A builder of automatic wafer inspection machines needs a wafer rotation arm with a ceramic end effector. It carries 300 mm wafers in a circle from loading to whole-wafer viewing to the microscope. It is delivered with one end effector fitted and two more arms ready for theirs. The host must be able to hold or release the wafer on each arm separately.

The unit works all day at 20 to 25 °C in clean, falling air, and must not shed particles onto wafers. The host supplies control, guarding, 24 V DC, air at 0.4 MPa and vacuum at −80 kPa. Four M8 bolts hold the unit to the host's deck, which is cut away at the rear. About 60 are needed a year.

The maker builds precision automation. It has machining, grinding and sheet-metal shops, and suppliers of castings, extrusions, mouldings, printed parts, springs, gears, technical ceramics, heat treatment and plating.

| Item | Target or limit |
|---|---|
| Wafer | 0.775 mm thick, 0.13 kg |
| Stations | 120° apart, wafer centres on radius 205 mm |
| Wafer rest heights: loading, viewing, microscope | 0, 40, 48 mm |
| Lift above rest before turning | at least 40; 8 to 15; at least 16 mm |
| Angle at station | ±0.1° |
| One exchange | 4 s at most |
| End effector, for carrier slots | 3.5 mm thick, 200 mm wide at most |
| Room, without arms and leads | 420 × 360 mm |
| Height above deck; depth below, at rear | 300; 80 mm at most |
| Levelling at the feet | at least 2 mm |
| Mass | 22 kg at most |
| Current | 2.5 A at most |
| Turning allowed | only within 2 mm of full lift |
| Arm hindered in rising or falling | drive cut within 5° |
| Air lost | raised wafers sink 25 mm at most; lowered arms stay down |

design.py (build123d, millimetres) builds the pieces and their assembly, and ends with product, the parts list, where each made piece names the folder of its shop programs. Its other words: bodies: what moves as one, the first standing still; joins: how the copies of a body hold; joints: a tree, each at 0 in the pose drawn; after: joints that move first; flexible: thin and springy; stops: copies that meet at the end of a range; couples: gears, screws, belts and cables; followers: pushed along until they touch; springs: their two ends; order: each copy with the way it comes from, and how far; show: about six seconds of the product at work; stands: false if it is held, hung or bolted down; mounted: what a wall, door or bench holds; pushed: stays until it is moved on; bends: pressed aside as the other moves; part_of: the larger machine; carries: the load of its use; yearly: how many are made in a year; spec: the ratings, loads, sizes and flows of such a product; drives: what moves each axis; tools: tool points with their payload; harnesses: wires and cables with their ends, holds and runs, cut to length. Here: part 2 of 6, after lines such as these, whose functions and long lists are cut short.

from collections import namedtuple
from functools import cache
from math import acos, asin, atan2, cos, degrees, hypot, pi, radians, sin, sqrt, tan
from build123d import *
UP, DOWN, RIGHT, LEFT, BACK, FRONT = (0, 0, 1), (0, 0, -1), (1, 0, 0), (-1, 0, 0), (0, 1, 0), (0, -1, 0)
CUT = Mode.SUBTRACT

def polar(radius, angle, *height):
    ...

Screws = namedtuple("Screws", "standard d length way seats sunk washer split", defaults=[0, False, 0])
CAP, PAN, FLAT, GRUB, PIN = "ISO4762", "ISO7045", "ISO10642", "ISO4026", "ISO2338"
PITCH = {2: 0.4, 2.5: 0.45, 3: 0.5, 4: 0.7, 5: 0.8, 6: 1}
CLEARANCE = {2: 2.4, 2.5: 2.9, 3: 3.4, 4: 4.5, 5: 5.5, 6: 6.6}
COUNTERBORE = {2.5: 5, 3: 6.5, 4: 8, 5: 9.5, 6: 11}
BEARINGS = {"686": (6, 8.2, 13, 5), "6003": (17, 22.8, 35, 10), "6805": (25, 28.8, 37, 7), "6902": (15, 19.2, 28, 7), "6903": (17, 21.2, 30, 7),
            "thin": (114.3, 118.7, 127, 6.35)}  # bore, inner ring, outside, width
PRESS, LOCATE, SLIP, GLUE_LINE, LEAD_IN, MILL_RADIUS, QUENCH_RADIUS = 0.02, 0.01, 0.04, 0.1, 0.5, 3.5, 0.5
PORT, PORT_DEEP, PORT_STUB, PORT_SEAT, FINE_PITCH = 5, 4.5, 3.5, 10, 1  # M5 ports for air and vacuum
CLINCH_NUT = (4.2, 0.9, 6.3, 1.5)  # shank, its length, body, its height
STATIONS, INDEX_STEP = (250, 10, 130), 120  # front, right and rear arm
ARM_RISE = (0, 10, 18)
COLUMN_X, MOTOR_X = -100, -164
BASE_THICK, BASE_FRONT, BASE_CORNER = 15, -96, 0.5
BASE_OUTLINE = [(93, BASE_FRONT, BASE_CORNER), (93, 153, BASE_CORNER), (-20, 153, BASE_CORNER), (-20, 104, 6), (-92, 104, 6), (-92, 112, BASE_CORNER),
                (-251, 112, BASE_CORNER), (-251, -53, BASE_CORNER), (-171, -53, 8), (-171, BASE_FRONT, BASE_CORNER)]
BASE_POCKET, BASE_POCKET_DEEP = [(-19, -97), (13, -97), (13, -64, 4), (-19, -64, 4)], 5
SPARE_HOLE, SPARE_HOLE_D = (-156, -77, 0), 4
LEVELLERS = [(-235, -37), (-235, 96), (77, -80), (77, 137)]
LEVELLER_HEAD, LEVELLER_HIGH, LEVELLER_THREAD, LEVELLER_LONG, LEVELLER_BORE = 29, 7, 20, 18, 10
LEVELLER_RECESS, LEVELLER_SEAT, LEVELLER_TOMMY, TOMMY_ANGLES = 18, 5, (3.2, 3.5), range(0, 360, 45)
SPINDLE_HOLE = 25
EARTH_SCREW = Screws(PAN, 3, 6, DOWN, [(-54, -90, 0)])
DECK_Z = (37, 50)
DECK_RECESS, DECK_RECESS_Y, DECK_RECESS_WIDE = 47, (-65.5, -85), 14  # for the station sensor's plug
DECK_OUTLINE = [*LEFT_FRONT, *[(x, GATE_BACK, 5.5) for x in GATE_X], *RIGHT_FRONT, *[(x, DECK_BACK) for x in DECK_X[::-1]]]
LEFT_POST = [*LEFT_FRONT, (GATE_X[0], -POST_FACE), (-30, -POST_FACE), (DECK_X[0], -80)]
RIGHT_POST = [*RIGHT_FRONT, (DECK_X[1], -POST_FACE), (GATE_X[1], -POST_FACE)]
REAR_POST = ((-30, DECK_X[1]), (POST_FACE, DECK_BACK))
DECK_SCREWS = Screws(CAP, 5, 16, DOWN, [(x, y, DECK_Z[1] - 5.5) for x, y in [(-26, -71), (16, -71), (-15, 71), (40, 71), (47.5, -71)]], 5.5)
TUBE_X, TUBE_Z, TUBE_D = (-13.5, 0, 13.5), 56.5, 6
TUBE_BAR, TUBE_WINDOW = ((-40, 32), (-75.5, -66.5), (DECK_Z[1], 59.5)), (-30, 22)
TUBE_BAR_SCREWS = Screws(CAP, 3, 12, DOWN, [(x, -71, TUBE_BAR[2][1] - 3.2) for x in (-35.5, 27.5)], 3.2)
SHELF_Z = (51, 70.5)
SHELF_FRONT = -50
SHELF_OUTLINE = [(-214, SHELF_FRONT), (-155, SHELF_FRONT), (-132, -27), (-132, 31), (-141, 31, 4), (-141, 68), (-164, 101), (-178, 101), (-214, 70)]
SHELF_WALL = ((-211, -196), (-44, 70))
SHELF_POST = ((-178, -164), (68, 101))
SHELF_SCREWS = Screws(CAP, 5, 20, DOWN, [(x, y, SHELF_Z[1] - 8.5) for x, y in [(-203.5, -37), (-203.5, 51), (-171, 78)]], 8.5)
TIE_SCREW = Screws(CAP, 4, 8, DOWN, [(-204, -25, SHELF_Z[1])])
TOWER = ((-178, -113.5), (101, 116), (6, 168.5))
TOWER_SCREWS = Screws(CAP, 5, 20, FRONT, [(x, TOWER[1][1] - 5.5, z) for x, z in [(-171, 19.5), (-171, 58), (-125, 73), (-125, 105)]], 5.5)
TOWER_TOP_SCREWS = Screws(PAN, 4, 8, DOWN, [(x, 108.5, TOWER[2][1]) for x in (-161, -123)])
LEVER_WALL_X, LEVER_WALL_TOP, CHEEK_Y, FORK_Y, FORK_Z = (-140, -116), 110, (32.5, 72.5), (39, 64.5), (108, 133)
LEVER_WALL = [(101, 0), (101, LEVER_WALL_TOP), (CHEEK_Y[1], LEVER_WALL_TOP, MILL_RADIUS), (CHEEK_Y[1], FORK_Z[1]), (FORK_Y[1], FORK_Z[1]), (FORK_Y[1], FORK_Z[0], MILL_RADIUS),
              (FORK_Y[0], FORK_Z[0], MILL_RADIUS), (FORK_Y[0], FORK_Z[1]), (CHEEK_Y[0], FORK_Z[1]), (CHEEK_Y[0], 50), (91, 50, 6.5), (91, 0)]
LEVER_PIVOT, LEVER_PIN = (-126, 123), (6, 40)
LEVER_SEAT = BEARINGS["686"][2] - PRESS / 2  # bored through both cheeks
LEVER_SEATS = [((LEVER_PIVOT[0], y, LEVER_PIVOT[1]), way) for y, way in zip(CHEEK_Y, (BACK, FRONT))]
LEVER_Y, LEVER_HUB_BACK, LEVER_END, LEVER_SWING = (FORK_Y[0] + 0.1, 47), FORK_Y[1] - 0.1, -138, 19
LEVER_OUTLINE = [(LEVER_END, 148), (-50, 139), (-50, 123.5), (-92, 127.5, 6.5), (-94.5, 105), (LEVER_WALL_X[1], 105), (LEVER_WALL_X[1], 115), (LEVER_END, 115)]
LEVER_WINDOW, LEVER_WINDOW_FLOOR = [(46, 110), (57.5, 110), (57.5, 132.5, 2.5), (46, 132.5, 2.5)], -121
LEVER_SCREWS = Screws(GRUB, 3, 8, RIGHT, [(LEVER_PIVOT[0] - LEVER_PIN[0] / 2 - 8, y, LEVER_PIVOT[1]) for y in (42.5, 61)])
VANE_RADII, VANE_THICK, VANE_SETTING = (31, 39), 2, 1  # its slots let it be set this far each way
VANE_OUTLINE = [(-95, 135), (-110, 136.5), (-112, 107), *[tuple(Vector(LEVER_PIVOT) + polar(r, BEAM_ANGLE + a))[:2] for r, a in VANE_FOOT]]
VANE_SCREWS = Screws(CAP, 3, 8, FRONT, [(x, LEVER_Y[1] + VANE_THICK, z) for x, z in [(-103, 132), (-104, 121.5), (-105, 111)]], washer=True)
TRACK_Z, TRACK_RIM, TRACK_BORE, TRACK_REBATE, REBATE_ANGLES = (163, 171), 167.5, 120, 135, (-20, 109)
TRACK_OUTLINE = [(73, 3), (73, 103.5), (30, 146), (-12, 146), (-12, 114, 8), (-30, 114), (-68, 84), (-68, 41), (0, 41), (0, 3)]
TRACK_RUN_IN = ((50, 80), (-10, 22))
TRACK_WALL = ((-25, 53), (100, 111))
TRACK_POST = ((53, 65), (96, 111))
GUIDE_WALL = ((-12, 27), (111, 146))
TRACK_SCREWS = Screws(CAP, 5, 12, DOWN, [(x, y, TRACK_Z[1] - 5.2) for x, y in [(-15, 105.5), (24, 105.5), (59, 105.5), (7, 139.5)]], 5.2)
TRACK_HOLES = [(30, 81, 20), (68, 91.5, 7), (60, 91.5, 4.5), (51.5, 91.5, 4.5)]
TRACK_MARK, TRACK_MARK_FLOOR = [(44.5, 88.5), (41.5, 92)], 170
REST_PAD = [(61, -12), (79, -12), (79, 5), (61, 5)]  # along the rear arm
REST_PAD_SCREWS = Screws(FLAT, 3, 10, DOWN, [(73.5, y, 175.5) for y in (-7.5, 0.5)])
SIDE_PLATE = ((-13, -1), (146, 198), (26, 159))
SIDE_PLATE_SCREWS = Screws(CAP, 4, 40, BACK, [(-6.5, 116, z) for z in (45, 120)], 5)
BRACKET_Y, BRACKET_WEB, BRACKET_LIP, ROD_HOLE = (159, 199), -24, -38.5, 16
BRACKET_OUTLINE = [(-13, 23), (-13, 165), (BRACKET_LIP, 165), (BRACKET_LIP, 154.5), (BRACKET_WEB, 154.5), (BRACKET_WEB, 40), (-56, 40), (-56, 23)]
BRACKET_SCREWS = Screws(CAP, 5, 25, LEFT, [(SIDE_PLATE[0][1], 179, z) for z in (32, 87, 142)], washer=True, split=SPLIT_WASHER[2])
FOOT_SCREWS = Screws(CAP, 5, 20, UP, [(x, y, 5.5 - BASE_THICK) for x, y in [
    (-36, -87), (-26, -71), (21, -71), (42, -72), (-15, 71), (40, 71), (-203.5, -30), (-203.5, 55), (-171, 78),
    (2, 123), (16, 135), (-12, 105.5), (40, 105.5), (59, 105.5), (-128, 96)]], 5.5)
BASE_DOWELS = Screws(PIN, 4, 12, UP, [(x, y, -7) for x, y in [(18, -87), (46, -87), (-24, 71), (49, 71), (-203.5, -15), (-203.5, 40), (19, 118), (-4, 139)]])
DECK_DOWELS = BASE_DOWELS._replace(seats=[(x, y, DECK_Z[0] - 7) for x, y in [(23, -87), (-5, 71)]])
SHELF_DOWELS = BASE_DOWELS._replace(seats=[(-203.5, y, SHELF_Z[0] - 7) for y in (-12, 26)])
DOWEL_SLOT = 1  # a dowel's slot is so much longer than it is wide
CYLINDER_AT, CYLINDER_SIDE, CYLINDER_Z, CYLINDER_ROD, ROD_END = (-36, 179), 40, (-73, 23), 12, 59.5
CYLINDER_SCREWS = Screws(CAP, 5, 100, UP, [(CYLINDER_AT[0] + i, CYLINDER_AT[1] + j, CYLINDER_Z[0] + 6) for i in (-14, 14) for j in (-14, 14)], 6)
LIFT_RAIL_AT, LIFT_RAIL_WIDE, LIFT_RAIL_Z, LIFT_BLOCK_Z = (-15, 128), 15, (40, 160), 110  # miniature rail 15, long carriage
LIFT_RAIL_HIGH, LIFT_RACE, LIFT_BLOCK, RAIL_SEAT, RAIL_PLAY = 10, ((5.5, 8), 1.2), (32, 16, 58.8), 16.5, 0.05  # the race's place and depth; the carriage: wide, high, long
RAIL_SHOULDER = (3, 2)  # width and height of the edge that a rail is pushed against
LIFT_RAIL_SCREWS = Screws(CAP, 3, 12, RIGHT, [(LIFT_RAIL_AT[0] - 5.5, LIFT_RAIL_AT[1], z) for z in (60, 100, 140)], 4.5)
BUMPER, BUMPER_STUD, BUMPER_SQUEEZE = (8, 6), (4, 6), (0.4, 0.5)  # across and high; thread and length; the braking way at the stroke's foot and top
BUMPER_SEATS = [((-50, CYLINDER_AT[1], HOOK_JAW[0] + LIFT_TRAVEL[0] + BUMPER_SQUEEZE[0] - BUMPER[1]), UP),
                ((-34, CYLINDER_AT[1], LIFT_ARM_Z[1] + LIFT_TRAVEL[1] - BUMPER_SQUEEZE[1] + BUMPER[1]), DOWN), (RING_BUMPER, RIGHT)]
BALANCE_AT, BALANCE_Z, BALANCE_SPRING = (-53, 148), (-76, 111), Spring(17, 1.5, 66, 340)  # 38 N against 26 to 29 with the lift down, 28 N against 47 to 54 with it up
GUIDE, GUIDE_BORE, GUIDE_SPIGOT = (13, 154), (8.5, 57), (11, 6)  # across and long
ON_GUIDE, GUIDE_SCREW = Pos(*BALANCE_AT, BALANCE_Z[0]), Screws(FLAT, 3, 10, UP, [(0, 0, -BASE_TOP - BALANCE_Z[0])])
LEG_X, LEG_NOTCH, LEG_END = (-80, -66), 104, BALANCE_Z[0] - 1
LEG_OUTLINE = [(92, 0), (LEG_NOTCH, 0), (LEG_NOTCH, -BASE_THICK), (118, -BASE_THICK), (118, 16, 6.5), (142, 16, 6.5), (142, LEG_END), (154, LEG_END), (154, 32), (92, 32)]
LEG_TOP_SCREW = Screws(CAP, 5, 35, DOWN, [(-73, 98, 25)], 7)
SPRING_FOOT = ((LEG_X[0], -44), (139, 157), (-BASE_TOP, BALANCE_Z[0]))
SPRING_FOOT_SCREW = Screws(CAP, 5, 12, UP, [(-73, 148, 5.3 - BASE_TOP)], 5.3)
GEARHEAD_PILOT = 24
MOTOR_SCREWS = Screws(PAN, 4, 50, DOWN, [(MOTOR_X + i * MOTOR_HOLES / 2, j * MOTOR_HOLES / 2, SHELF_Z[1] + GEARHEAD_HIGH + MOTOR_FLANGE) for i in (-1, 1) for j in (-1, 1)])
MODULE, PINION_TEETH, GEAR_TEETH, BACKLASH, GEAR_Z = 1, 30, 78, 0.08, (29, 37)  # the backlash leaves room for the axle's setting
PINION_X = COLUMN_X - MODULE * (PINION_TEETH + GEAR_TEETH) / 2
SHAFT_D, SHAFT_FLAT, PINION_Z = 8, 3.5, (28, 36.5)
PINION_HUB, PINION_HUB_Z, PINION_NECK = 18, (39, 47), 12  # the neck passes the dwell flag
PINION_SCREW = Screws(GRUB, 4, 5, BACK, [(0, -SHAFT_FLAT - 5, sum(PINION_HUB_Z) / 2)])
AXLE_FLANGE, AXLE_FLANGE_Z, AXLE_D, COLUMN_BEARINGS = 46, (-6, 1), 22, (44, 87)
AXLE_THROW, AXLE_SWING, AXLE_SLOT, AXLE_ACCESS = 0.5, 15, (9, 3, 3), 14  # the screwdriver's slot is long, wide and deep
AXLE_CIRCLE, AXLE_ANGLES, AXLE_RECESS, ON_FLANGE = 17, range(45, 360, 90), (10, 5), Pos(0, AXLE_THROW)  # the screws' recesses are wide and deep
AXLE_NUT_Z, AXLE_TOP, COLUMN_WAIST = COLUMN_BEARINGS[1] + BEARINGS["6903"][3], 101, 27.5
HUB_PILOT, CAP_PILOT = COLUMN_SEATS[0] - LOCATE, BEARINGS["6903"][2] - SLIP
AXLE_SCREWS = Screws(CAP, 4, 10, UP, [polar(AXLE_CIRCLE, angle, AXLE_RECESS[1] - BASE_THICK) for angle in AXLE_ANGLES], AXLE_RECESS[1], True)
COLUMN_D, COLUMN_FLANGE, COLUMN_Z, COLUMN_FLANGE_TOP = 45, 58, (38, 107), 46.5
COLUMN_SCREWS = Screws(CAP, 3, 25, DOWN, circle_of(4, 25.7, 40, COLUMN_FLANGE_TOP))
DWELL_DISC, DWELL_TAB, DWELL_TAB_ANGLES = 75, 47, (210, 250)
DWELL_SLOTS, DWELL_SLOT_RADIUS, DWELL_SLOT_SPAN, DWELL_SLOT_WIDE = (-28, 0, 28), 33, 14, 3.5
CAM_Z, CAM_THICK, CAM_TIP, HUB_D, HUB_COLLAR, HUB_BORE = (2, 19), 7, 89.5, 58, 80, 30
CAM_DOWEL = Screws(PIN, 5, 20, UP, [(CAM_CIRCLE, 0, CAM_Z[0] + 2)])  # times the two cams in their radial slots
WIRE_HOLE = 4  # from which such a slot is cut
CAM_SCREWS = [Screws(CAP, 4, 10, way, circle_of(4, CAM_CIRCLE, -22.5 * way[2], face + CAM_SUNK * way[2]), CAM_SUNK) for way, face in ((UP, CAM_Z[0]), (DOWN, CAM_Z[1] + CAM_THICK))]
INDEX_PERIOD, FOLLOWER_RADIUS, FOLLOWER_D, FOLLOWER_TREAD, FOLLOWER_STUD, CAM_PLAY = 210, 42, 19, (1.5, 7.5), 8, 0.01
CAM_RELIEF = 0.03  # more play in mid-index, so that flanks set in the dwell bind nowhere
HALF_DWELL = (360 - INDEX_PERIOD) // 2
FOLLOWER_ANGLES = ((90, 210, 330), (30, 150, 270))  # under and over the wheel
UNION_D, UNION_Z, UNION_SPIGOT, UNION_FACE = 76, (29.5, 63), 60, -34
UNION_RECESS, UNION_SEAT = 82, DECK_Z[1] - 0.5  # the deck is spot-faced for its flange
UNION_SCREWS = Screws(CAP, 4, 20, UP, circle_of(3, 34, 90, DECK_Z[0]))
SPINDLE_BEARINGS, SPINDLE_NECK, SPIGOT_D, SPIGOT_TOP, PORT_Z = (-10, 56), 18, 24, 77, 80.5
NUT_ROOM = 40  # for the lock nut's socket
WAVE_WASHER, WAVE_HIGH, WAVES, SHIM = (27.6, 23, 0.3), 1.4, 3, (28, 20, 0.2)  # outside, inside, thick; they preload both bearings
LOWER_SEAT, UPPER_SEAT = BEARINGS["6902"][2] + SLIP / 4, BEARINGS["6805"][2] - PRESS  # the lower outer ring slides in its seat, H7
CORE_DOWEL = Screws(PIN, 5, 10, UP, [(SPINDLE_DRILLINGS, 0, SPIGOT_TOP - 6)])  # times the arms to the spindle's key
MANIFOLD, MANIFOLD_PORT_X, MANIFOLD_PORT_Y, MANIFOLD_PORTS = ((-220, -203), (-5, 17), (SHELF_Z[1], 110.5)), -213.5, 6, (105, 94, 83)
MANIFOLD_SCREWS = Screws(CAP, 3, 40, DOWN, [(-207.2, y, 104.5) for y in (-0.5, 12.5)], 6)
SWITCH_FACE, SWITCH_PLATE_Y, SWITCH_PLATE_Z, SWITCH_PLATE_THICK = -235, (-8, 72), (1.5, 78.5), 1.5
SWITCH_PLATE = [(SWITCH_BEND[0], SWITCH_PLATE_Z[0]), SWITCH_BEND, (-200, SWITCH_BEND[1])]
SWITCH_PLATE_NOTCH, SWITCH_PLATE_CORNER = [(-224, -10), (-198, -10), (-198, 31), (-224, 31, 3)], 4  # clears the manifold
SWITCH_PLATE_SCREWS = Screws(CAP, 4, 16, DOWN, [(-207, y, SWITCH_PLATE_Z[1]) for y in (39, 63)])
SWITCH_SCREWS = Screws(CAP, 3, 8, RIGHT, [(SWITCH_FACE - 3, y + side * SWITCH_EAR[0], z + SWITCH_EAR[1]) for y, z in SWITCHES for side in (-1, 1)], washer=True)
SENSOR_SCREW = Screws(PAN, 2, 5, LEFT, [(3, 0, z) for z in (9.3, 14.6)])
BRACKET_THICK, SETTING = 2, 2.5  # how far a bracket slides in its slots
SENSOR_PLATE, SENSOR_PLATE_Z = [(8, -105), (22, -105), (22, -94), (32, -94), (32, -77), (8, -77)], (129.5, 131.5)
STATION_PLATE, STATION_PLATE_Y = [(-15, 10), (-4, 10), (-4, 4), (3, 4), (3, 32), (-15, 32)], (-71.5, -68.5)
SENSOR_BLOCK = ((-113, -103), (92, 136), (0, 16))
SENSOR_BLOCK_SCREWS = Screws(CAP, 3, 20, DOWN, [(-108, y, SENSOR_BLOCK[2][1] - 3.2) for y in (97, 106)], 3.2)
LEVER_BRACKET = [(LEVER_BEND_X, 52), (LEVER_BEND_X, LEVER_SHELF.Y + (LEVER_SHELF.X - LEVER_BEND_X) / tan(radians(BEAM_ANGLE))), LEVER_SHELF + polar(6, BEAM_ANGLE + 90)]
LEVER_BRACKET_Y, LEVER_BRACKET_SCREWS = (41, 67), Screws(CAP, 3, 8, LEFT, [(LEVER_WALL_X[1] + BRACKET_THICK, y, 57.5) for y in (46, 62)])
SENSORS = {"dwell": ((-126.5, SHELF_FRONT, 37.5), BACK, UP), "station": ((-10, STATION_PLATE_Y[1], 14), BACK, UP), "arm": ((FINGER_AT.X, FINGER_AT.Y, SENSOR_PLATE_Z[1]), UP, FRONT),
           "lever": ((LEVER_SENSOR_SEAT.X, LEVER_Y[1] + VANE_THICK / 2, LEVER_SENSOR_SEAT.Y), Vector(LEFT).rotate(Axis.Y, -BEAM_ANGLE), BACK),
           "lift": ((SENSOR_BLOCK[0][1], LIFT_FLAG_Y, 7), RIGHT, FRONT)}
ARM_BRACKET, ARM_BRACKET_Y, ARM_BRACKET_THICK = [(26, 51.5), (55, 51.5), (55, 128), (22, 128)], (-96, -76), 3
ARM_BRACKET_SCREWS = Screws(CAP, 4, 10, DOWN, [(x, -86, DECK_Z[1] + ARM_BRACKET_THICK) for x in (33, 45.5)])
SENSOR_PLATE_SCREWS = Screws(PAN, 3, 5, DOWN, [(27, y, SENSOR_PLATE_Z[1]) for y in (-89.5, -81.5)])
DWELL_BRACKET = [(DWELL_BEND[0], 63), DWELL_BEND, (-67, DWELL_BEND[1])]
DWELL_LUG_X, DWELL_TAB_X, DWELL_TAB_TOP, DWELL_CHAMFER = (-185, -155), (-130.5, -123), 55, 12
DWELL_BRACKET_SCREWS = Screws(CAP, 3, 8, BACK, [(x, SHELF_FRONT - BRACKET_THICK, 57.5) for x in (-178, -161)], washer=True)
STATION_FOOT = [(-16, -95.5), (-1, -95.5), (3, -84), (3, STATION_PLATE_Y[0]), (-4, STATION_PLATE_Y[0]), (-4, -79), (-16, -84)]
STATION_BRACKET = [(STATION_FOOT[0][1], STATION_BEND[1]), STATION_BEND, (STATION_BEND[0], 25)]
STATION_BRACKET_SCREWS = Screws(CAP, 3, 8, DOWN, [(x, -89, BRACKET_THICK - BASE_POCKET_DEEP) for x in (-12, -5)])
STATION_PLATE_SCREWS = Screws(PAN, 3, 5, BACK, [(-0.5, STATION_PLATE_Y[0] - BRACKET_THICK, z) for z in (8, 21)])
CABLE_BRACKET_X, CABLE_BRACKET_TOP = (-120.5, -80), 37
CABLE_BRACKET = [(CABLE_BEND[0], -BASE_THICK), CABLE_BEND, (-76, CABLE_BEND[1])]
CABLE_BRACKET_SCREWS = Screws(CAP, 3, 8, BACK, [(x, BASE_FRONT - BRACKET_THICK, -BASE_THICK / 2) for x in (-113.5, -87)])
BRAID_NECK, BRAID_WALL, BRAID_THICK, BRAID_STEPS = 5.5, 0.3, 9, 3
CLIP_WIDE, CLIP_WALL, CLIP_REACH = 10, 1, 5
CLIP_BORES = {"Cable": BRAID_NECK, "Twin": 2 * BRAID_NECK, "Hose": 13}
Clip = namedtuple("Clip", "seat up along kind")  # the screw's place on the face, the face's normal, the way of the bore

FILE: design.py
CLIPS = {"bracket": Clip((-115, -85.5, CABLE_BRACKET_TOP), UP, RIGHT, "Cable"), "hoses": Clip((-88, -87.5, CABLE_BRACKET_TOP), UP, LEFT, "Hose"),
         "tower foot": Clip((TOWER[0][0], 106, 34), LEFT, DOWN, "Cable"), "tower side": Clip((TOWER[0][0], 106, 90), LEFT, DOWN, "Cable"), "base": Clip((75, -46, 0), UP, BACK, "Twin"),
         "shelf": Clip((-185.5, 48, SHELF_Z[1]), UP, FRONT, "Cable"), "post": Clip((TRACK_POST[0][1], 103.5, 33), RIGHT, BACK, "Twin"),
         "tower front": Clip((-162, TOWER[1][0], 134), FRONT, RIGHT, "Twin")}
CLIP_SCREW = Screws(PAN, 3, 6, DOWN, [(0, 0, 2 * CLIP_WALL)])
CLIP_NUTS = [(*CLIPS[name].seat[:2], CABLE_BRACKET_TOP - BRACKET_THICK) for name in ("bracket", "hoses")]  # clinched under the cable bracket
FERRITE = (17, 32, 6.5)  # outside, length, bore
FERRITE_AT = (-221, 66, SWITCH_PLATE_Z[1] + FERRITE[0] / 2)
BRACKET_TIE_AT = (ARM_BRACKET[1][0] + (ARM_BRACKET_THICK + BRAID_NECK) / 2, -83, 86)
BUNDLE_TIES = [((80, 68, 21), (-0.3, 1, 0), UP), ((51, 208, 82), (-1, 0.5, 0.2), UP)]  # place, the way of the leads, the way from one lead to the other


def facing(at, way, across=None):
    return Plane(at, x_dir=across, z_dir=way).location


def square_to(at, way, across):
    """The plane across a way, with its x as near to across as can be."""
    return Plane(at, x_dir=Vector(way).cross(Vector(across)).cross(Vector(way)), z_dir=way)


def straight(at, way, long, wide, mark=""):
    """Stations of a straight stretch of braid."""
    return [(*Vector(at) + Vector(way).normalized() * side * long / 2, wide, "" if side else mark) for side in (-1, 0, 1)]


def clip_centre(name):
    radius = CLIP_BORES[CLIPS[name].kind] / 2
    return (facing(*CLIPS[name][:3]) * Pos(0, -radius - CLIP_REACH, radius + CLIP_WALL)).position


def clipped(name, sense, aside=(0, 0, 0)):
    """Stations in a clip; of two leads, each lies to one side."""
    return straight(clip_centre(name) + Vector(aside) * BRAID_NECK / 2, Vector(CLIPS[name].along) * sense, CLIP_WIDE + 2, BRAID_NECK, name)


def bundled(k, side):
    plane = square_to(*BUNDLE_TIES[k])
    return straight(plane.origin + plane.x_dir * side * BRAID_NECK / 2, plane.z_dir, 8, BRAID_NECK)


def tied(x, y, z, mark="tie"):
    return (x, y, z, BRAID_NECK, mark)


# A braid's stations are (x, y, z, width) and, where it is gathered, a mark; the plug has its place, its way and its row of pins.
Lead = namedtuple("Lead", "braid plug")
LEADS = {
    "motor": Lead([(-204, 6, 159, 10), tied(-204.5, 9, 150), (-208, 17, 132, 12), (-209, 31, 106, 10), (-219, 42, 89, 7), *straight(FERRITE_AT, BACK, FERRITE[1] + 2, BRAID_NECK),
                   tied(-220.5, 88, 88), (-212, 95, 101, 10), (-198, 88, 120, 10), (-180, 91, 131, 9), *clipped("tower front", 1, UP), (-146, 87, 133, 9), (-145, 70, 151, 10),
                   (-145, 43, 159, 10), (-129, 14, 157, 10), (-122, -11, 157, 10), tied(-102, -29, 161, "tag"), (-85, -48, 165, 11), tied(-68, -75, 165), (-57, -88, 164, 9),
                   tied(-45, -96, 164), (-38, -100, 163, 10)], ((-31, -105, 160.5), (0.65, -0.7, -0.3), UP)),  # its end hangs under the lowered blade
    "dwell": Lead([(-125.5, -50, 73, 10), tied(-119, -59, 77), (-104, -74, 73, 9), (-91, -87, 68, 10), (-81, -100, 58, 10), (-86, -101, 47, 9), (-98, -95, 42, 7),
                   *clipped("bracket", -1), (-133, -93, 45, 7), (-149, -90, 56, 10), (-166, -80, 67, 11), (-182, -65, 77, 10), (-196, -41, 84, 9), (-199, -20, 85, 7),
                   (-198.7, 10, 83, 7), (-197.5, 30, 75, 6), *clipped("shelf", -1), (-193, 64, 78, 9), (-191, 64, 100, 10), (-187, 46, 138, 10), tied(-185, 37, 166, "tag"),
                   (-184, 34, 181, 9), tied(-182.5, 30, 194), (-182, 26, 201, 13)], ((-191, 19, 206.5), (-0.93, -0.25, 0.25), (0, 1, 1))),  # its plug stands outside the rear wafer
    "station": Lead([(-11, -87, 36, 9), tied(-7, -95, 36), (7, -101.5, 32, 15), (28, -102, 28, 21), (47, -102.5, 27, 21), (63, -92, 21, 15), (77, -71, 13.5, 7), (84.5, -61, 7, 6),
                     *clipped("base", 1, DOWN), (92, -25, 7, 10), (98, 0, 10, 13), (95, 32, 13, 12), *bundled(0, -1), (73, 86, 18, 7), *clipped("post", 1, DOWN), (68, 130, 19, 10),
                     (52, 163, 36, 10), tied(57, 183, 53, "tag"), (65, 198, 68, 9), *bundled(1, -1), tied(37, 213, 81), (29, 218, 84, 10)], ((32, 229, 89), (1, 0.2, 0), UP)),
    "arm": Lead([(20, -116, 149, 11), tied(29, -108, 154), (44, -93, 152, 10), (57, -81, 143, 17), (63, -73, 128, 18), (63, -73, 113, 15), (61, -79, 99, 9),
                 *straight(BRACKET_TIE_AT, DOWN, 8, BRAID_NECK), (61, -80, 62, 8), (62.5, -76, 36, 9), (71, -67, 20, 8), (81, -59, 12, 6), *clipped("base", 1, UP),
                 (87, -25, 17, 10), (91, 0, 22, 13), (90, 32, 26, 12), *bundled(0, 1), (73, 86, 27, 7), *clipped("post", 1, UP), (63, 128, 30, 10), (43, 157, 45, 10),
                 (48, 180, 65, 9), (59, 195, 80, 8), *bundled(1, 1), (39, 208, 92, 8), tied(33, 199, 96), (34, 191, 100, 10)], ((43, 186, 102), (0.8, -0.6, 0), UP)),
    "lever": Lead([(-103, 86, 98, 10), tied(-105.5, 91, 105), (-112, 93.5, 115, 8), (-124, 94, 119, 9), tied(-140, 94.5, 119, "tag"), *clipped("tower front", -1, DOWN), (-180, 95, 119, 9),
                   (-192, 103, 122, 10), tied(-191, 116, 125), (-188, 124, 125, 10)], ((-183, 133, 123), (0.3, 0.7, -0.6), RIGHT)),
    "lift": Lead([(-98, 101, 32, 10), tied(-101, 106, 39), (-106, 119, 43, 11), (-114, 124, 30, 10), (-127, 123, 13, 9), (-146, 122, 4, 11), (-168, 122, 8, 11),
                  (-182, 119, 18, 8), *clipped("tower foot", -1), (-185, 116, 62, 11), *clipped("tower side", -1), (-192, 114, 106, 9), (-203, 109, 120, 9), tied(-202, 104, 136),
                  (-199, 102, 144, 10)], ((-192, 99, 153), (0.7, -0.6, 0.3), UP)),
}
SIGNAL_PITCH, SIGNAL_PLUG_LONG = 2.54, 14
SWITCH_PLUGS = [((x, 94, SIGNAL_PITCH / 2), BACK, RIGHT) for x in (-214, -204, -194)]


# ======== Features: each works on the part that is being built
def block(xs, ys, zs, mode=Mode.ADD):
    with Locations((min(xs), min(ys), min(zs))):
        Box(abs(xs[1] - xs[0]), abs(ys[1] - ys[0]), abs(zs[1] - zs[0]), align=Align.MIN, mode=mode)


def outline(corners):
    """A polygon; a third number rounds that corner."""
    with BuildSketch() as sketch:
        with BuildLine():
            Polyline([c[:2] for c in corners], close=True)
        make_face()
        for x, y, radius in (c for c in corners if len(c) == 3):
            fillet(sketch.vertices().sort_by_distance((x, y, 0))[0], radius)
    return sketch.sketch


def prism(shape, span, axis="z", mode=Mode.ADD):
    """Extrudes corners or a sketch, drawn in (x, y), (x, z) or (y, z), over a span of the third axis."""
    plane, way = {"z": (Plane.XY, UP), "y": (Plane.XZ, BACK), "x": (Plane.YZ, RIGHT)}[axis]
    sketch = outline(shape) if isinstance(shape, list) else shape
    extrude(Pos(Vector(way) * span[0]) * (plane * sketch), span[1] - span[0], dir=way, mode=mode)


def turned(profile, mode=Mode.ADD):
    """Revolves (diameter, z) corners about z."""
    revolve(Plane.XZ * outline([(d / 2, *rest) for d, *rest in profile]), Axis.Z, mode=mode)


def rounds(starts, way, d, length, mode=Mode.ADD):
    with Locations(*[Plane(start, z_dir=way) for start in starts]):
        Cylinder(d / 2, length, align=(Align.CENTER, Align.CENTER, Align.MIN), mode=mode)


def drill(starts, way, d, depth):
    rounds(starts, way, d, depth, CUT)


def disc(d, zs, at=(0, 0), mode=Mode.ADD):
    rounds([(*at, zs[0])], UP, d, zs[1] - zs[0], mode)


def bore(d, zs, at=(0, 0)):
    disc(d, zs, at, CUT)


def hexagon(flats, zs, mode=Mode.ADD):
    prism([polar(flats / 2 / cos(pi / 6), 60 * k) for k in range(6)], zs, mode=mode)


def sector(radii, angles):
    with BuildSketch() as sketch:
        with BuildLine():
            arcs = [CenterArc((0, 0), r, angles[0], angles[1] - angles[0]) for r in radii]
            for end in (0, 1):
                Line(arcs[0] @ end, arcs[1] @ end)
        make_face()
    return sketch.sketch


def groove(paths, width):
    with BuildSketch() as sketch:
        for a, b in (pair for path in paths for pair in zip(path, path[1:])):
            with Locations(((a[0] + b[0]) / 2, (a[1] + b[1]) / 2)):
                SlotCenterToCenter(hypot(b[0] - a[0], b[1] - a[1]), width, rotation=degrees(atan2(b[1] - a[1], b[0] - a[0])))
    return sketch.sketch


def arc_slot(points, width):
    with BuildSketch() as sketch:
        SlotArc(Edge.make_three_point_arc(*points), width)
    return sketch.sketch


def folded(line, thick):
    """The section of a bent sheet round its middle line; the inside radius is one thickness."""
    with BuildSketch() as sketch:
        with BuildLine():
            FilletPolyline(line, radius=1.5 * thick)
        trace(line_width=thick)
    return sketch.sketch


def some(screws, *numbers):
    return screws._replace(seats=[screws.seats[n] for n in numbers])


def moved(screws, place):
    return screws._replace(way=tuple(direction(place, screws.way)), seats=[tuple((place * Pos(s)).position) for s in screws.seats])


def direction(place, way):
    return (place * Pos(way)).position - place.position


def clear(*sets):
    """Clearance holes, with their counterbores or countersinks."""
    for s in sets:
        drill(s.seats, s.way, CLEARANCE[s.d], s.length)
        if s.sunk:
            drill(s.seats, -Vector(s.way), COUNTERBORE[s.d], s.sunk)
        if s.standard == FLAT:
            with Locations(*[Plane(seat, z_dir=s.way) for seat in s.seats]):
                Cone(1.12 * s.d, s.d / 2, 0.62 * s.d, align=(Align.CENTER, Align.CENTER, Align.MIN), mode=CUT)


def slots(s, along, long):
    """Clearance holes that are drawn out to one side, for setting."""
    with BuildSketch(*[Plane(Vector(seat) + Vector(along) * long / 2, x_dir=along, z_dir=s.way) for seat in s.seats]) as sketch:
        SlotCenterToCenter(long, CLEARANCE[s.d])
    extrude(sketch.sketch, s.length, dir=s.way, mode=CUT)


def tap(*sets, through=0):
    """Tapped holes: the thread runs 1.5 pitches past the screw's tip, and the drill 3 more."""
    for s in sets:
        drill(s.seats, s.way, s.d, s.length + 1.5 * PITCH[s.d] + through)
        if not through:
            drill(s.seats, s.way, s.d - PITCH[s.d], s.length + 4.5 * PITCH[s.d])


def ream(*sets):
    """Reamed holes H7, 1 longer than the dowel at each end; the drill goes 1.5 further."""
    for s in sets:
        for d, past in ((s.d, 1), (s.d - 0.2, 2.5)):
            drill([Vector(seat) - Vector(s.way) * past for seat in s.seats], s.way, d, s.length + 2 * past)


def dowel_slot(dowel, toward, past=1):
    """A slot that points at the seat which locates the piece: its dowel keeps the piece from turning, and their distance is free."""
    seat = Vector(dowel.seats[0])
    half = Vector(toward[0] - seat.X, toward[1] - seat.Y).normalized() * DOWEL_SLOT / 2
    prism(groove([[tuple(seat - half), tuple(seat + half)]], dowel.d + LOCATE), (seat.Z - past, seat.Z + dowel.length + past), mode=CUT)


def hole_and_slot(pair):
    """The seats of a piece that is set down on two dowels."""
    ream(some(pair, 0))
    dowel_slot(some(pair, 1), pair.seats[0])


def blind_thread(mouths, way, d, deep):
    drill(mouths, way, d, deep)
    drill(mouths, way, d - PITCH[d], deep + 2 * PITCH[d])


def seat_bore(mouth, way, d, deep, lead_in=LEAD_IN):
    """A bore that fits, with a lead-in at its mouth."""
    drill([mouth], way, d, deep)
    with Locations(Plane(mouth, z_dir=way)):
        Cone(d / 2 + lead_in, d / 2, lead_in, align=(Align.CENTER, Align.CENTER, Align.MIN), mode=CUT)


def stud(d, shoulder, tip, pitch=None):
    """Corners of a turned thread, from its relief at the shoulder to its chamfered tip."""
    pitch, way = pitch or PITCH[d], 1 if tip > shoulder else -1
    root, relief = d - 1.4 * pitch, shoulder + way * 2 * pitch
    return [(root, shoulder), (root, relief), (d, relief), (d, tip - way * 0.7 * pitch), (root, tip)]


def plug_seats(*sets):
    """Tapped mouths of drillings, which sealed set screws close."""
    for s in sets:
        drill([Vector(seat) - Vector(s.way) * 4 for seat in s.seats], s.way, s.d, s.length + 4 + 1.5 * PITCH[s.d])


def clip_screws(*names):
    return [moved(CLIP_SCREW, facing(*CLIPS[name][:3])) for name in names]


THIRDS = [Rot(0, 0, 120 * k) for k in range(3)]
ON_COLUMN = Pos(COLUMN_X, 0, 0)
SPINDLE_DOWEL = moved(CORE_DOWEL, Rot(0, 0, STATIONS[0]))
SENSOR_SCREWS = {name: moved(SENSOR_SCREW, facing(seat, along, out)) for name, (seat, out, along) in SENSORS.items()}


# ======== Frame
def make_base():
    with BuildPart() as p:
        prism(BASE_OUTLINE, (-BASE_THICK, 0))
        prism(BASE_POCKET, (-BASE_POCKET_DEEP, 0), mode=CUT)
        drill([(*at, 0) for at in LEVELLERS], DOWN, LEVELLER_THREAD, BASE_THICK)
        seat_bore((COLUMN_X, AXLE_THROW, 0), DOWN, AXLE_FLANGE, -AXLE_FLANGE_Z[0])
        bore(AXLE_ACCESS, (-BASE_THICK, 0), (COLUMN_X, AXLE_THROW))
        for angle in AXLE_ANGLES:
            arc = [Vector(COLUMN_X, AXLE_THROW) + polar(AXLE_CIRCLE, angle + side * AXLE_SWING) for side in (-1, 0, 1)]
            prism(arc_slot(arc, CLEARANCE[AXLE_SCREWS.d]), (-BASE_THICK, 0), mode=CUT)
            prism(arc_slot(arc, AXLE_RECESS[0]), (-BASE_THICK, AXLE_RECESS[1] - BASE_THICK), mode=CUT)
        bore(SPINDLE_HOLE, (-BASE_THICK, 0))
        bore(NUT_ROOM, (-BASE_THICK, SPINDLE_BEARINGS[0]))
        seat_bore((0, 0, SPINDLE_BEARINGS[0]), UP, LOWER_SEAT, BEARINGS["6902"][3] + WAVE_HIGH + SHIM[2], 0.3)
        drill([SPARE_HOLE], DOWN, SPARE_HOLE_D, BASE_THICK)
        clear(FOOT_SCREWS)
        tap(LEG_TOP_SCREW, through=5)
        tap(EARTH_SCREW, *clip_screws("base"), STATION_BRACKET_SCREWS, CABLE_BRACKET_SCREWS, SENSOR_BLOCK_SCREWS)
        ream(BASE_DOWELS)
    return p.part


def make_levelling_screw():
    with BuildPart() as p:
        turned([(LEVELLER_BORE, LEVELLER_SEAT), (LEVELLER_RECESS, LEVELLER_SEAT), (LEVELLER_RECESS, LEVELLER_HIGH), (LEVELLER_HEAD - 1, LEVELLER_HIGH), (LEVELLER_HEAD, LEVELLER_HIGH - 0.5),
                (LEVELLER_HEAD, 0), *stud(LEVELLER_THREAD, 0, -LEVELLER_LONG, FINE_PITCH), (LEVELLER_BORE, -LEVELLER_LONG)])
        for angle in TOMMY_ANGLES:
            drill([polar(LEVELLER_HEAD / 2, angle, LEVELLER_HIGH / 2)], polar(-1, angle, 0), *LEVELLER_TOMMY)
    return p.part


def make_left_post():
    with BuildPart() as p:
        prism(LEFT_POST, (0, DECK_Z[0]))
        tap(some(FOOT_SCREWS, 0, 1), some(DECK_SCREWS, 0))
    return p.part


def make_right_post():
    with BuildPart() as p:
        prism(RIGHT_POST, (0, DECK_Z[0]))
        tap(some(FOOT_SCREWS, 2, 3), some(DECK_SCREWS, 1, 4))
        hole_and_slot(some(BASE_DOWELS, 0, 1))
        ream(some(DECK_DOWELS, 0))
    return p.part


def make_rear_post():
    with BuildPart() as p:
        block(*REAR_POST, (0, DECK_Z[0]))
        tap(some(FOOT_SCREWS, 4, 5), some(DECK_SCREWS, 2, 3))
        hole_and_slot(some(BASE_DOWELS, 2, 3))
        ream(some(DECK_DOWELS, 1))
    return p.part


def make_deck():
    with BuildPart() as p:
        prism(DECK_OUTLINE, DECK_Z)
        bore(UNION_RECESS, (UNION_SEAT, DECK_Z[1]))
        seat_bore((0, 0, UNION_SEAT), DOWN, UNION_SPIGOT, UNION_SEAT - DECK_Z[0])
        prism(groove([[(SENSORS["station"][0][0], y) for y in DECK_RECESS_Y]], DECK_RECESS_WIDE), (DECK_Z[0], DECK_RECESS), mode=CUT)
        clear(DECK_SCREWS, UNION_SCREWS)
        tap(TUBE_BAR_SCREWS, ARM_BRACKET_SCREWS)
        hole_and_slot(DECK_DOWELS)
    return p.part


def make_tube_bar():
    with BuildPart() as p:
        block(*TUBE_BAR)
        block(TUBE_WINDOW, TUBE_BAR[1], (DECK_Z[1], DECK_Z[1] + TUBE_D + 0.5), CUT)
        clear(TUBE_BAR_SCREWS)
    return p.part


def make_shelf_wall():
    with BuildPart() as p:
        block(*SHELF_WALL, (0, SHELF_Z[0]))
        tap(some(FOOT_SCREWS, 6, 7), some(SHELF_SCREWS, 0, 1))
        hole_and_slot(some(BASE_DOWELS, 4, 5))
        ream(SHELF_DOWELS)
    return p.part


def make_shelf_post():
    with BuildPart() as p:
        block(*SHELF_POST, (0, SHELF_Z[0]))
        tap(some(FOOT_SCREWS, 8), some(SHELF_SCREWS, 2), some(TOWER_SCREWS, 0))
    return p.part


def make_motor_shelf():
    with BuildPart() as p:
        prism(SHELF_OUTLINE, SHELF_Z)
        seat_bore((PINION_X, 0, SHELF_Z[1]), DOWN, GEARHEAD_PILOT, SHELF_Z[1] - SHELF_Z[0])
        clear(SHELF_SCREWS)
        tap(MOTOR_SCREWS, MANIFOLD_SCREWS, SWITCH_PLATE_SCREWS, DWELL_BRACKET_SCREWS, TIE_SCREW, some(TOWER_SCREWS, 1), *clip_screws("shelf"))
        hole_and_slot(SHELF_DOWELS)
    return p.part


def make_cable_tower():
    with BuildPart() as p:
        block(*TOWER)
        clear(TOWER_SCREWS)
        tap(TOWER_TOP_SCREWS, *clip_screws("tower foot", "tower side", "tower front"))
    return p.part


def make_lever_wall():
    with BuildPart() as p:
        prism(LEVER_WALL, LEVER_WALL_X, "x")
        for mouth, way in LEVER_SEATS:
            seat_bore(mouth, way, LEVER_SEAT, LEVER_PIN[1] / 2, 0.3)
        tap(some(FOOT_SCREWS, 14), some(TOWER_SCREWS, 2, 3), LEVER_BRACKET_SCREWS)
    return p.part


def make_interlock_lever():
    with BuildPart() as p:
        prism(LEVER_OUTLINE, (LEVER_Y[0], LEVER_HUB_BACK), "y")
        block((LEVER_WALL_X[1], 0), (LEVER_Y[1], LEVER_HUB_BACK), (0, TRACK_Z[0]), CUT)
        prism(LEVER_WINDOW, (LEVER_END, LEVER_WINDOW_FLOOR), "x", CUT)
        drill([(LEVER_PIVOT[0], 0, LEVER_PIVOT[1])], BACK, LEVER_PIN[0], CHEEK_Y[1])
        drill([(LEVER_END, y, z) for _, y, z in LEVER_SCREWS.seats], RIGHT, LEVER_SCREWS.d, LEVER_PIVOT[0] - LEVER_END)
        tap(VANE_SCREWS, through=2)
    return p.part


def make_lever_vane():
    with BuildPart() as p:
        prism(VANE_OUTLINE, (LEVER_Y[1], LEVER_Y[1] + VANE_THICK), "y")
        slots(moved(VANE_SCREWS, Pos(-VANE_SETTING, 0)), RIGHT, 2 * VANE_SETTING)
    return p.part


def make_track_wall():
    with BuildPart() as p:
        block(*TRACK_WALL, (0, TRACK_Z[0]))
        tap(some(FOOT_SCREWS, 11, 12), some(TRACK_SCREWS, 0, 1))
    return p.part


def make_track_post():
    with BuildPart() as p:
        block(*TRACK_POST, (0, TRACK_Z[0]))
        tap(some(FOOT_SCREWS, 13), some(TRACK_SCREWS, 2), *clip_screws("post"))
    return p.part


def make_guide_wall():
    x, y = LIFT_RAIL_AT
    edge = y - LIFT_RAIL_WIDE / 2
    with BuildPart() as p:
        block(*GUIDE_WALL, (0, TRACK_Z[0]))
        block((x, GUIDE_WALL[0][0]), (edge - RAIL_SHOULDER[0], edge + RAIL_SEAT), (0, TRACK_Z[0]))
        block((x - RAIL_SHOULDER[1], x), (edge - RAIL_SHOULDER[0], edge), (0, TRACK_Z[0]))
        clear(SIDE_PLATE_SCREWS)
        tap(some(FOOT_SCREWS, 9, 10), some(TRACK_SCREWS, 3), LIFT_RAIL_SCREWS)
        hole_and_slot(some(BASE_DOWELS, 6, 7))
    return p.part


def make_track_plate():
    with BuildPart() as p:
        prism(TRACK_OUTLINE, TRACK_Z)
        bore(TRACK_BORE, TRACK_Z)
        prism(sector((TRACK_BORE / 4, TRACK_REBATE / 2), REBATE_ANGLES), (TRACK_RIM, TRACK_Z[1]), mode=CUT)
        bore(TRACK_REBATE - TRACK_BORE, (TRACK_RIM, TRACK_Z[1]), polar(TRACK_BORE / 2, REBATE_ANGLES[1]))
        block(*TRACK_RUN_IN, (TRACK_RIM, TRACK_Z[1]), CUT)
        for x, y, d in TRACK_HOLES:
            bore(d, TRACK_Z, (x, y))
        prism(groove([TRACK_MARK], 4), (TRACK_MARK_FLOOR, TRACK_Z[1]), mode=CUT)
        clear(TRACK_SCREWS)
        tap(moved(REST_PAD_SCREWS, Rot(0, 0, STATIONS[2])), through=3)
    return p.part


def make_rest_pad():
    with BuildPart() as p:
        prism(REST_PAD, (TRACK_Z[1], TRACK_RIM + ARM_RISE[2] - ARM_RISE[1]))
        clear(REST_PAD_SCREWS)
    return p.part


def make_side_plate():
    with BuildPart() as p:
        block(*SIDE_PLATE)
        clear(BRACKET_SCREWS)
        tap(SIDE_PLATE_SCREWS)
    return p.part

def make_cylinder_bracket():
    with BuildPart() as p:
        prism(BRACKET_OUTLINE, BRACKET_Y, "y")
        bore(ROD_HOLE, (CYLINDER_Z[1], ROD_END), CYLINDER_AT)
        (low, _), (high, _), _ = BUMPER_SEATS
        drill([low], UP, BUMPER[0] + 1, BUMPER[1])
        blind_thread([low], DOWN, BUMPER_STUD[0], BUMPER_STUD[1] + 1.5)
        drill([high], UP, BUMPER_STUD[0], 2 * BUMPER_STUD[1])
        tap(BRACKET_SCREWS, through=5)
        tap(CYLINDER_SCREWS)
    return p.part


def make_spring_leg():
    with BuildPart() as p:
        prism(LEG_OUTLINE, LEG_X, "x")
        drill([(LEG_X[0], LEG_NOTCH, -MILL_RADIUS)], RIGHT, 2 * MILL_RADIUS, LEG_X[1] - LEG_X[0])  # clears the base's edge
        clear(LEG_TOP_SCREW)
        tap(SPRING_FOOT_SCREW)
    return p.part


def make_spring_foot():
    with BuildPart() as p:
        block(*SPRING_FOOT)
        block(LEG_X, SPRING_FOOT[1], (LEG_END, BALANCE_Z[0]), CUT)  # a rebate keeps it square on the leg
        seat_bore((*BALANCE_AT, BALANCE_Z[0]), DOWN, *GUIDE_SPIGOT)
        clear(SPRING_FOOT_SCREW, moved(GUIDE_SCREW, ON_GUIDE))
    return p.part


def make_spring_guide():
    (d, long), spigot, end = GUIDE, GUIDE_SPIGOT[0] - 2 * SLIP, -GUIDE_SPIGOT[1]
    with BuildPart() as p:
        turned([(0, end), (spigot - 0.6, end), (spigot, end + 0.8), (spigot, 0), (d, 0), (d, long - 2), (d - 1.5, long), (0, long)])
        drill([(0, 0, long)], DOWN, *GUIDE_BORE)
        tap(GUIDE_SCREW)
    return p.part


# ======== Brackets
def make_arm_sensor_bracket():
    with BuildPart() as p:
        prism(folded(ARM_BRACKET, ARM_BRACKET_THICK), ARM_BRACKET_Y, "y")
        clear(ARM_BRACKET_SCREWS)  # round holes, as slots this near the bend pull out of shape
        tap(SENSOR_PLATE_SCREWS, through=1)
    return p.part


def make_sensor_plate():
    with BuildPart() as p:
        prism(SENSOR_PLATE, SENSOR_PLATE_Z)
        clear(SENSOR_PLATE_SCREWS)
        tap(SENSOR_SCREWS["arm"], through=1)
    return p.part


def make_sensor_block():
    with BuildPart() as p:
        block(*SENSOR_BLOCK)
        clear(SENSOR_BLOCK_SCREWS)
        tap(SENSOR_SCREWS["lift"])
    return p.part


def make_dwell_bracket():
    (_, top), _, (front, _) = DWELL_BRACKET
    left = DWELL_LUG_X[0]
    with BuildPart() as p:
        prism(folded(DWELL_BRACKET, BRACKET_THICK), (left, DWELL_TAB_X[1]), "x")
        block((DWELL_LUG_X[1], DWELL_TAB_X[0]), (SHELF_FRONT - 2.5 * BRACKET_THICK, SHELF_FRONT), (0, top), CUT)
        block(DWELL_TAB_X, (front, SHELF_FRONT), (DWELL_TAB_TOP, top), CUT)
        prism([(left, front), (left + DWELL_CHAMFER, front), (left, front + DWELL_CHAMFER)], (0, top), mode=CUT)
        slots(DWELL_BRACKET_SCREWS, LEFT, SETTING)
        tap(SENSOR_SCREWS["dwell"], through=1)
    return p.part


def make_station_bracket():
    with BuildPart() as p:
        prism(folded(STATION_BRACKET, BRACKET_THICK), (STATION_FOOT[0][0], STATION_FOOT[2][0]), "x")
        prism(STATION_FOOT, (-BASE_POCKET_DEEP, DECK_Z[0]), mode=Mode.INTERSECT)
        clear(STATION_BRACKET_SCREWS, STATION_PLATE_SCREWS)
    return p.part


def make_station_plate():
    with BuildPart() as p:
        prism(STATION_PLATE, STATION_PLATE_Y, "y")
        tap(STATION_PLATE_SCREWS, SENSOR_SCREWS["station"], through=1)
    return p.part


def make_lever_bracket():
    with BuildPart() as p:
        prism(folded(LEVER_BRACKET, BRACKET_THICK), LEVER_BRACKET_Y, "y")
        clear(LEVER_BRACKET_SCREWS)
        tap(SENSOR_SCREWS["lever"], through=1)
    return p.part


def make_cable_bracket():
    with BuildPart() as p:
        prism(folded(CABLE_BRACKET, BRACKET_THICK), CABLE_BRACKET_X, "x")
        slots(CABLE_BRACKET_SCREWS, UP, SETTING)
        drill(CLIP_NUTS, UP, CLINCH_NUT[0], BRACKET_THICK)
    return p.part


def make_switch_plate():
    (front, back), (foot, top) = SWITCH_PLATE_Y, SWITCH_PLATE_Z
    with BuildPart() as p:
        prism(folded(SWITCH_PLATE, SWITCH_PLATE_THICK), SWITCH_PLATE_Y, "y")
        prism([(front, foot, SWITCH_PLATE_CORNER), (back, foot, SWITCH_PLATE_CORNER), (back, top + 1), (front, top + 1)], (SWITCH_FACE - 1, 0), "x", Mode.INTERSECT)
        prism(SWITCH_PLATE_NOTCH, (SHELF_Z[1], SWITCH_PLATE_Z[1]), mode=CUT)
        clear(SWITCH_PLATE_SCREWS)
        drill(SWITCH_SCREWS.seats, RIGHT, CLINCH_NUT[0], SWITCH_SCREWS.length)
    return p.part


def make_manifold():
    (left, _), (front, back), _ = MANIFOLD
    with BuildPart() as p:
        block(*MANIFOLD)
        for x, y, way in ((MANIFOLD_PORT_X, front, BACK), (MANIFOLD_PORT_X, back, FRONT), (left, MANIFOLD_PORT_Y, RIGHT)):
            ports = [(x, y, z) for z in MANIFOLD_PORTS]
            drill(ports, way, PORT, PORT_DEEP)
            drill(ports, way, PORT - PITCH[PORT], hypot(x - MANIFOLD_PORT_X, y - MANIFOLD_PORT_Y) + 1)
        clear(MANIFOLD_SCREWS)
    return p.part


# ======== Column and indexer
def gear_outline(teeth):
    """Involute teeth of 20 degrees, one of them on +x."""
    pitch = MODULE * teeth / 2
    base, root, tip = pitch * cos(radians(20)), pitch - 1.25 * MODULE, pitch + MODULE

    def half(radius):
        roll = acos(min(base / radius, 1))
        return degrees((pi * MODULE / 2 - BACKLASH) / 2 / pitch + tan(radians(20)) - radians(20) - tan(roll) + roll)

    with BuildSketch() as sketch:
        edges = []
        for a in (360 * k / teeth for k in range(teeth)):
            edges += [Edge.make_three_point_arc(*[polar(r, a + side * half(r)) for r in (root, pitch, tip)]) for side in (-1, 1)]
            edges.append(Edge.make_three_point_arc(*[polar(tip, a + side * half(tip)) for side in (-1, 0, 1)]))
            edges.append(Edge.make_three_point_arc(polar(root, a + half(root)), polar(root, a + 180 / teeth), polar(root, a + 360 / teeth - half(root))))
        make_face(edges)
    return sketch.sketch


def make_pinion():
    with BuildPart() as p:
        prism(Rot(0, 0, 180 / PINION_TEETH) * gear_outline(PINION_TEETH), PINION_Z)
        disc(PINION_NECK, (PINION_Z[1], PINION_HUB_Z[0]))
        disc(PINION_HUB, PINION_HUB_Z)
        bore(SHAFT_D, (PINION_Z[0], PINION_HUB_Z[1]))
        drill([(0, 0, PINION_SCREW.seats[0][2])], FRONT, PINION_SCREW.d, PINION_HUB)
    return p.part


def make_gear():
    with BuildPart() as p:
        prism(gear_outline(GEAR_TEETH), GEAR_Z)
        bore(BEARINGS["6003"][2], GEAR_Z)
        clear(COLUMN_SCREWS)
    return p.part


def make_dwell_flag():
    zs = (GEAR_Z[1], COLUMN_Z[0])
    with BuildPart() as p:
        disc(DWELL_DISC, zs)
        prism(sector((DWELL_SLOT_RADIUS, DWELL_TAB), DWELL_TAB_ANGLES), zs)
        bore(BEARINGS["6003"][2] + 0.3, zs)
        for angle in DWELL_SLOTS:
            prism(arc_slot([polar(DWELL_SLOT_RADIUS, angle + side * DWELL_SLOT_SPAN / 2) for side in (-1, 0, 1)], DWELL_SLOT_WIDE), zs, mode=CUT)
        clear(COLUMN_SCREWS)
    return p.part


def make_axle():
    seat, relief, (foot, top) = BEARINGS["6003"][0], AXLE_NUT_Z - 2.5, AXLE_FLANGE_Z
    long, wide, deep = AXLE_SLOT
    with BuildPart() as p:
        turned([(0, top), (AXLE_D, top), (AXLE_D, COLUMN_BEARINGS[0]), (seat, COLUMN_BEARINGS[0]), (seat, relief), *stud(seat, relief, AXLE_TOP, FINE_PITCH), (0, AXLE_TOP)])
        disc(AXLE_FLANGE - SLIP, AXLE_FLANGE_Z, (0, AXLE_THROW))
        fillet(p.edges().filter_by(GeomType.CIRCLE).group_by(Axis.Z)[1].sort_by(SortBy.RADIUS)[0], 2)
        prism(groove([[(side * long / 2, AXLE_THROW) for side in (-1, 1)]], wide), (foot, foot + deep), mode=CUT)
        tap(moved(AXLE_SCREWS, ON_FLANGE), through=1)
    return p.part


def make_cam_hub():
    seat, collar, top = HUB_D - LOCATE, (CAM_Z[0] + CAM_THICK, CAM_Z[1]), COLUMN_BEARINGS[0]
    with BuildPart() as p:
        turned([(HUB_BORE, CAM_Z[0]), (seat - 2 * LEAD_IN, CAM_Z[0]), (seat, CAM_Z[0] + LEAD_IN), (seat, collar[0]), (HUB_COLLAR, collar[0]), (HUB_COLLAR, collar[1]), (seat, collar[1]),
                (seat, GEAR_Z[0] - LEAD_IN), (seat - 2 * LEAD_IN, GEAR_Z[0]), (HUB_PILOT, GEAR_Z[0]), (HUB_PILOT, top - LEAD_IN), (HUB_PILOT - 2 * LEAD_IN, top), (HUB_BORE, top)])
        tap(*CAM_SCREWS, through=3)
        tap(COLUMN_SCREWS)
        ream(CAM_DOWEL)
    return p.part


def index_angle(cam_angle):
    """How far the turret has turned: a modified sine, with the dwell about cam angle 0."""
    u = min(max((cam_angle - HALF_DWELL) / INDEX_PERIOD, 0), 1)
    wave = 2 - 2.25 * sin(pi / 3 + 4 * pi * u / 3) if 1 / 8 < u < 7 / 8 else 4 * (u > 0.5) - sin(4 * pi * u) / 4
    return INDEX_STEP * (pi * u + wave) / (4 + pi)


def cam_flank(follower, cam_angles):
    """Points of the flank on which the follower that starts at that angle rolls, from the dwell as far as the lobe's tip."""
    def centre(a):
        return (Vector(-COLUMN_X, 0) + Vector(polar(FOLLOWER_RADIUS, follower + index_angle(a)))).rotate(Axis.Z, a)

    def touch(a):
        play = CAM_PLAY + CAM_RELIEF * sin(pi * index_angle(a) / INDEX_STEP)
        return centre(a) + (centre(a + 0.01) - centre(a - 0.01)).normalized().rotate(Axis.Z, 90) * (FOLLOWER_D / 2 + play)

    points = []
    for a in cam_angles:
        if touch(a).length > CAM_TIP:
            share = (touch(a).length - CAM_TIP) / (touch(a).length - points[-1].length)
            return [*points[:-1], touch(a - share * cam_angles.step)]
        points.append(touch(a))


def cam_outline():
    with BuildSketch() as sketch:
        with BuildLine():
            leaving = Spline(cam_flank(FOLLOWER_ANGLES[1][1], range(HALF_DWELL, 360, 3)))
            coming = Spline(cam_flank(FOLLOWER_ANGLES[1][0], range(360 - HALF_DWELL, 0, -3)))
            ThreePointArc(leaving @ 0, ((leaving @ 0).length, 0), coming @ 0)
            Line(leaving @ 1, coming @ 1)
        make_face()
    return sketch.sketch


def make_index_cam(stock=0):
    """Drawn as the upper cam; the lower one is the same piece turned over. Before hardening, bore and faces have stock, and the dowel's slot is a hole for the wire."""
    zs, screws = (CAM_Z[1] - stock, CAM_Z[1] + CAM_THICK + stock), CAM_SCREWS[1]._replace(sunk=CAM_SCREWS[1].sunk + stock)
    with BuildPart() as p:
        prism(cam_outline(), zs)
        bore(HUB_D - 2 * stock, zs)
        if stock:
            bore(WIRE_HOLE, zs, CAM_DOWEL.seats[0][:2])
        else:
            dowel_slot(CAM_DOWEL, (0, 0), past=CAM_THICK)
        clear(screws)
        floors = p.edges().filter_by(GeomType.CIRCLE).group_by(Axis.Z)[1]
        fillet(floors.group_by(SortBy.RADIUS)[-1], QUENCH_RADIUS)
    return p.part
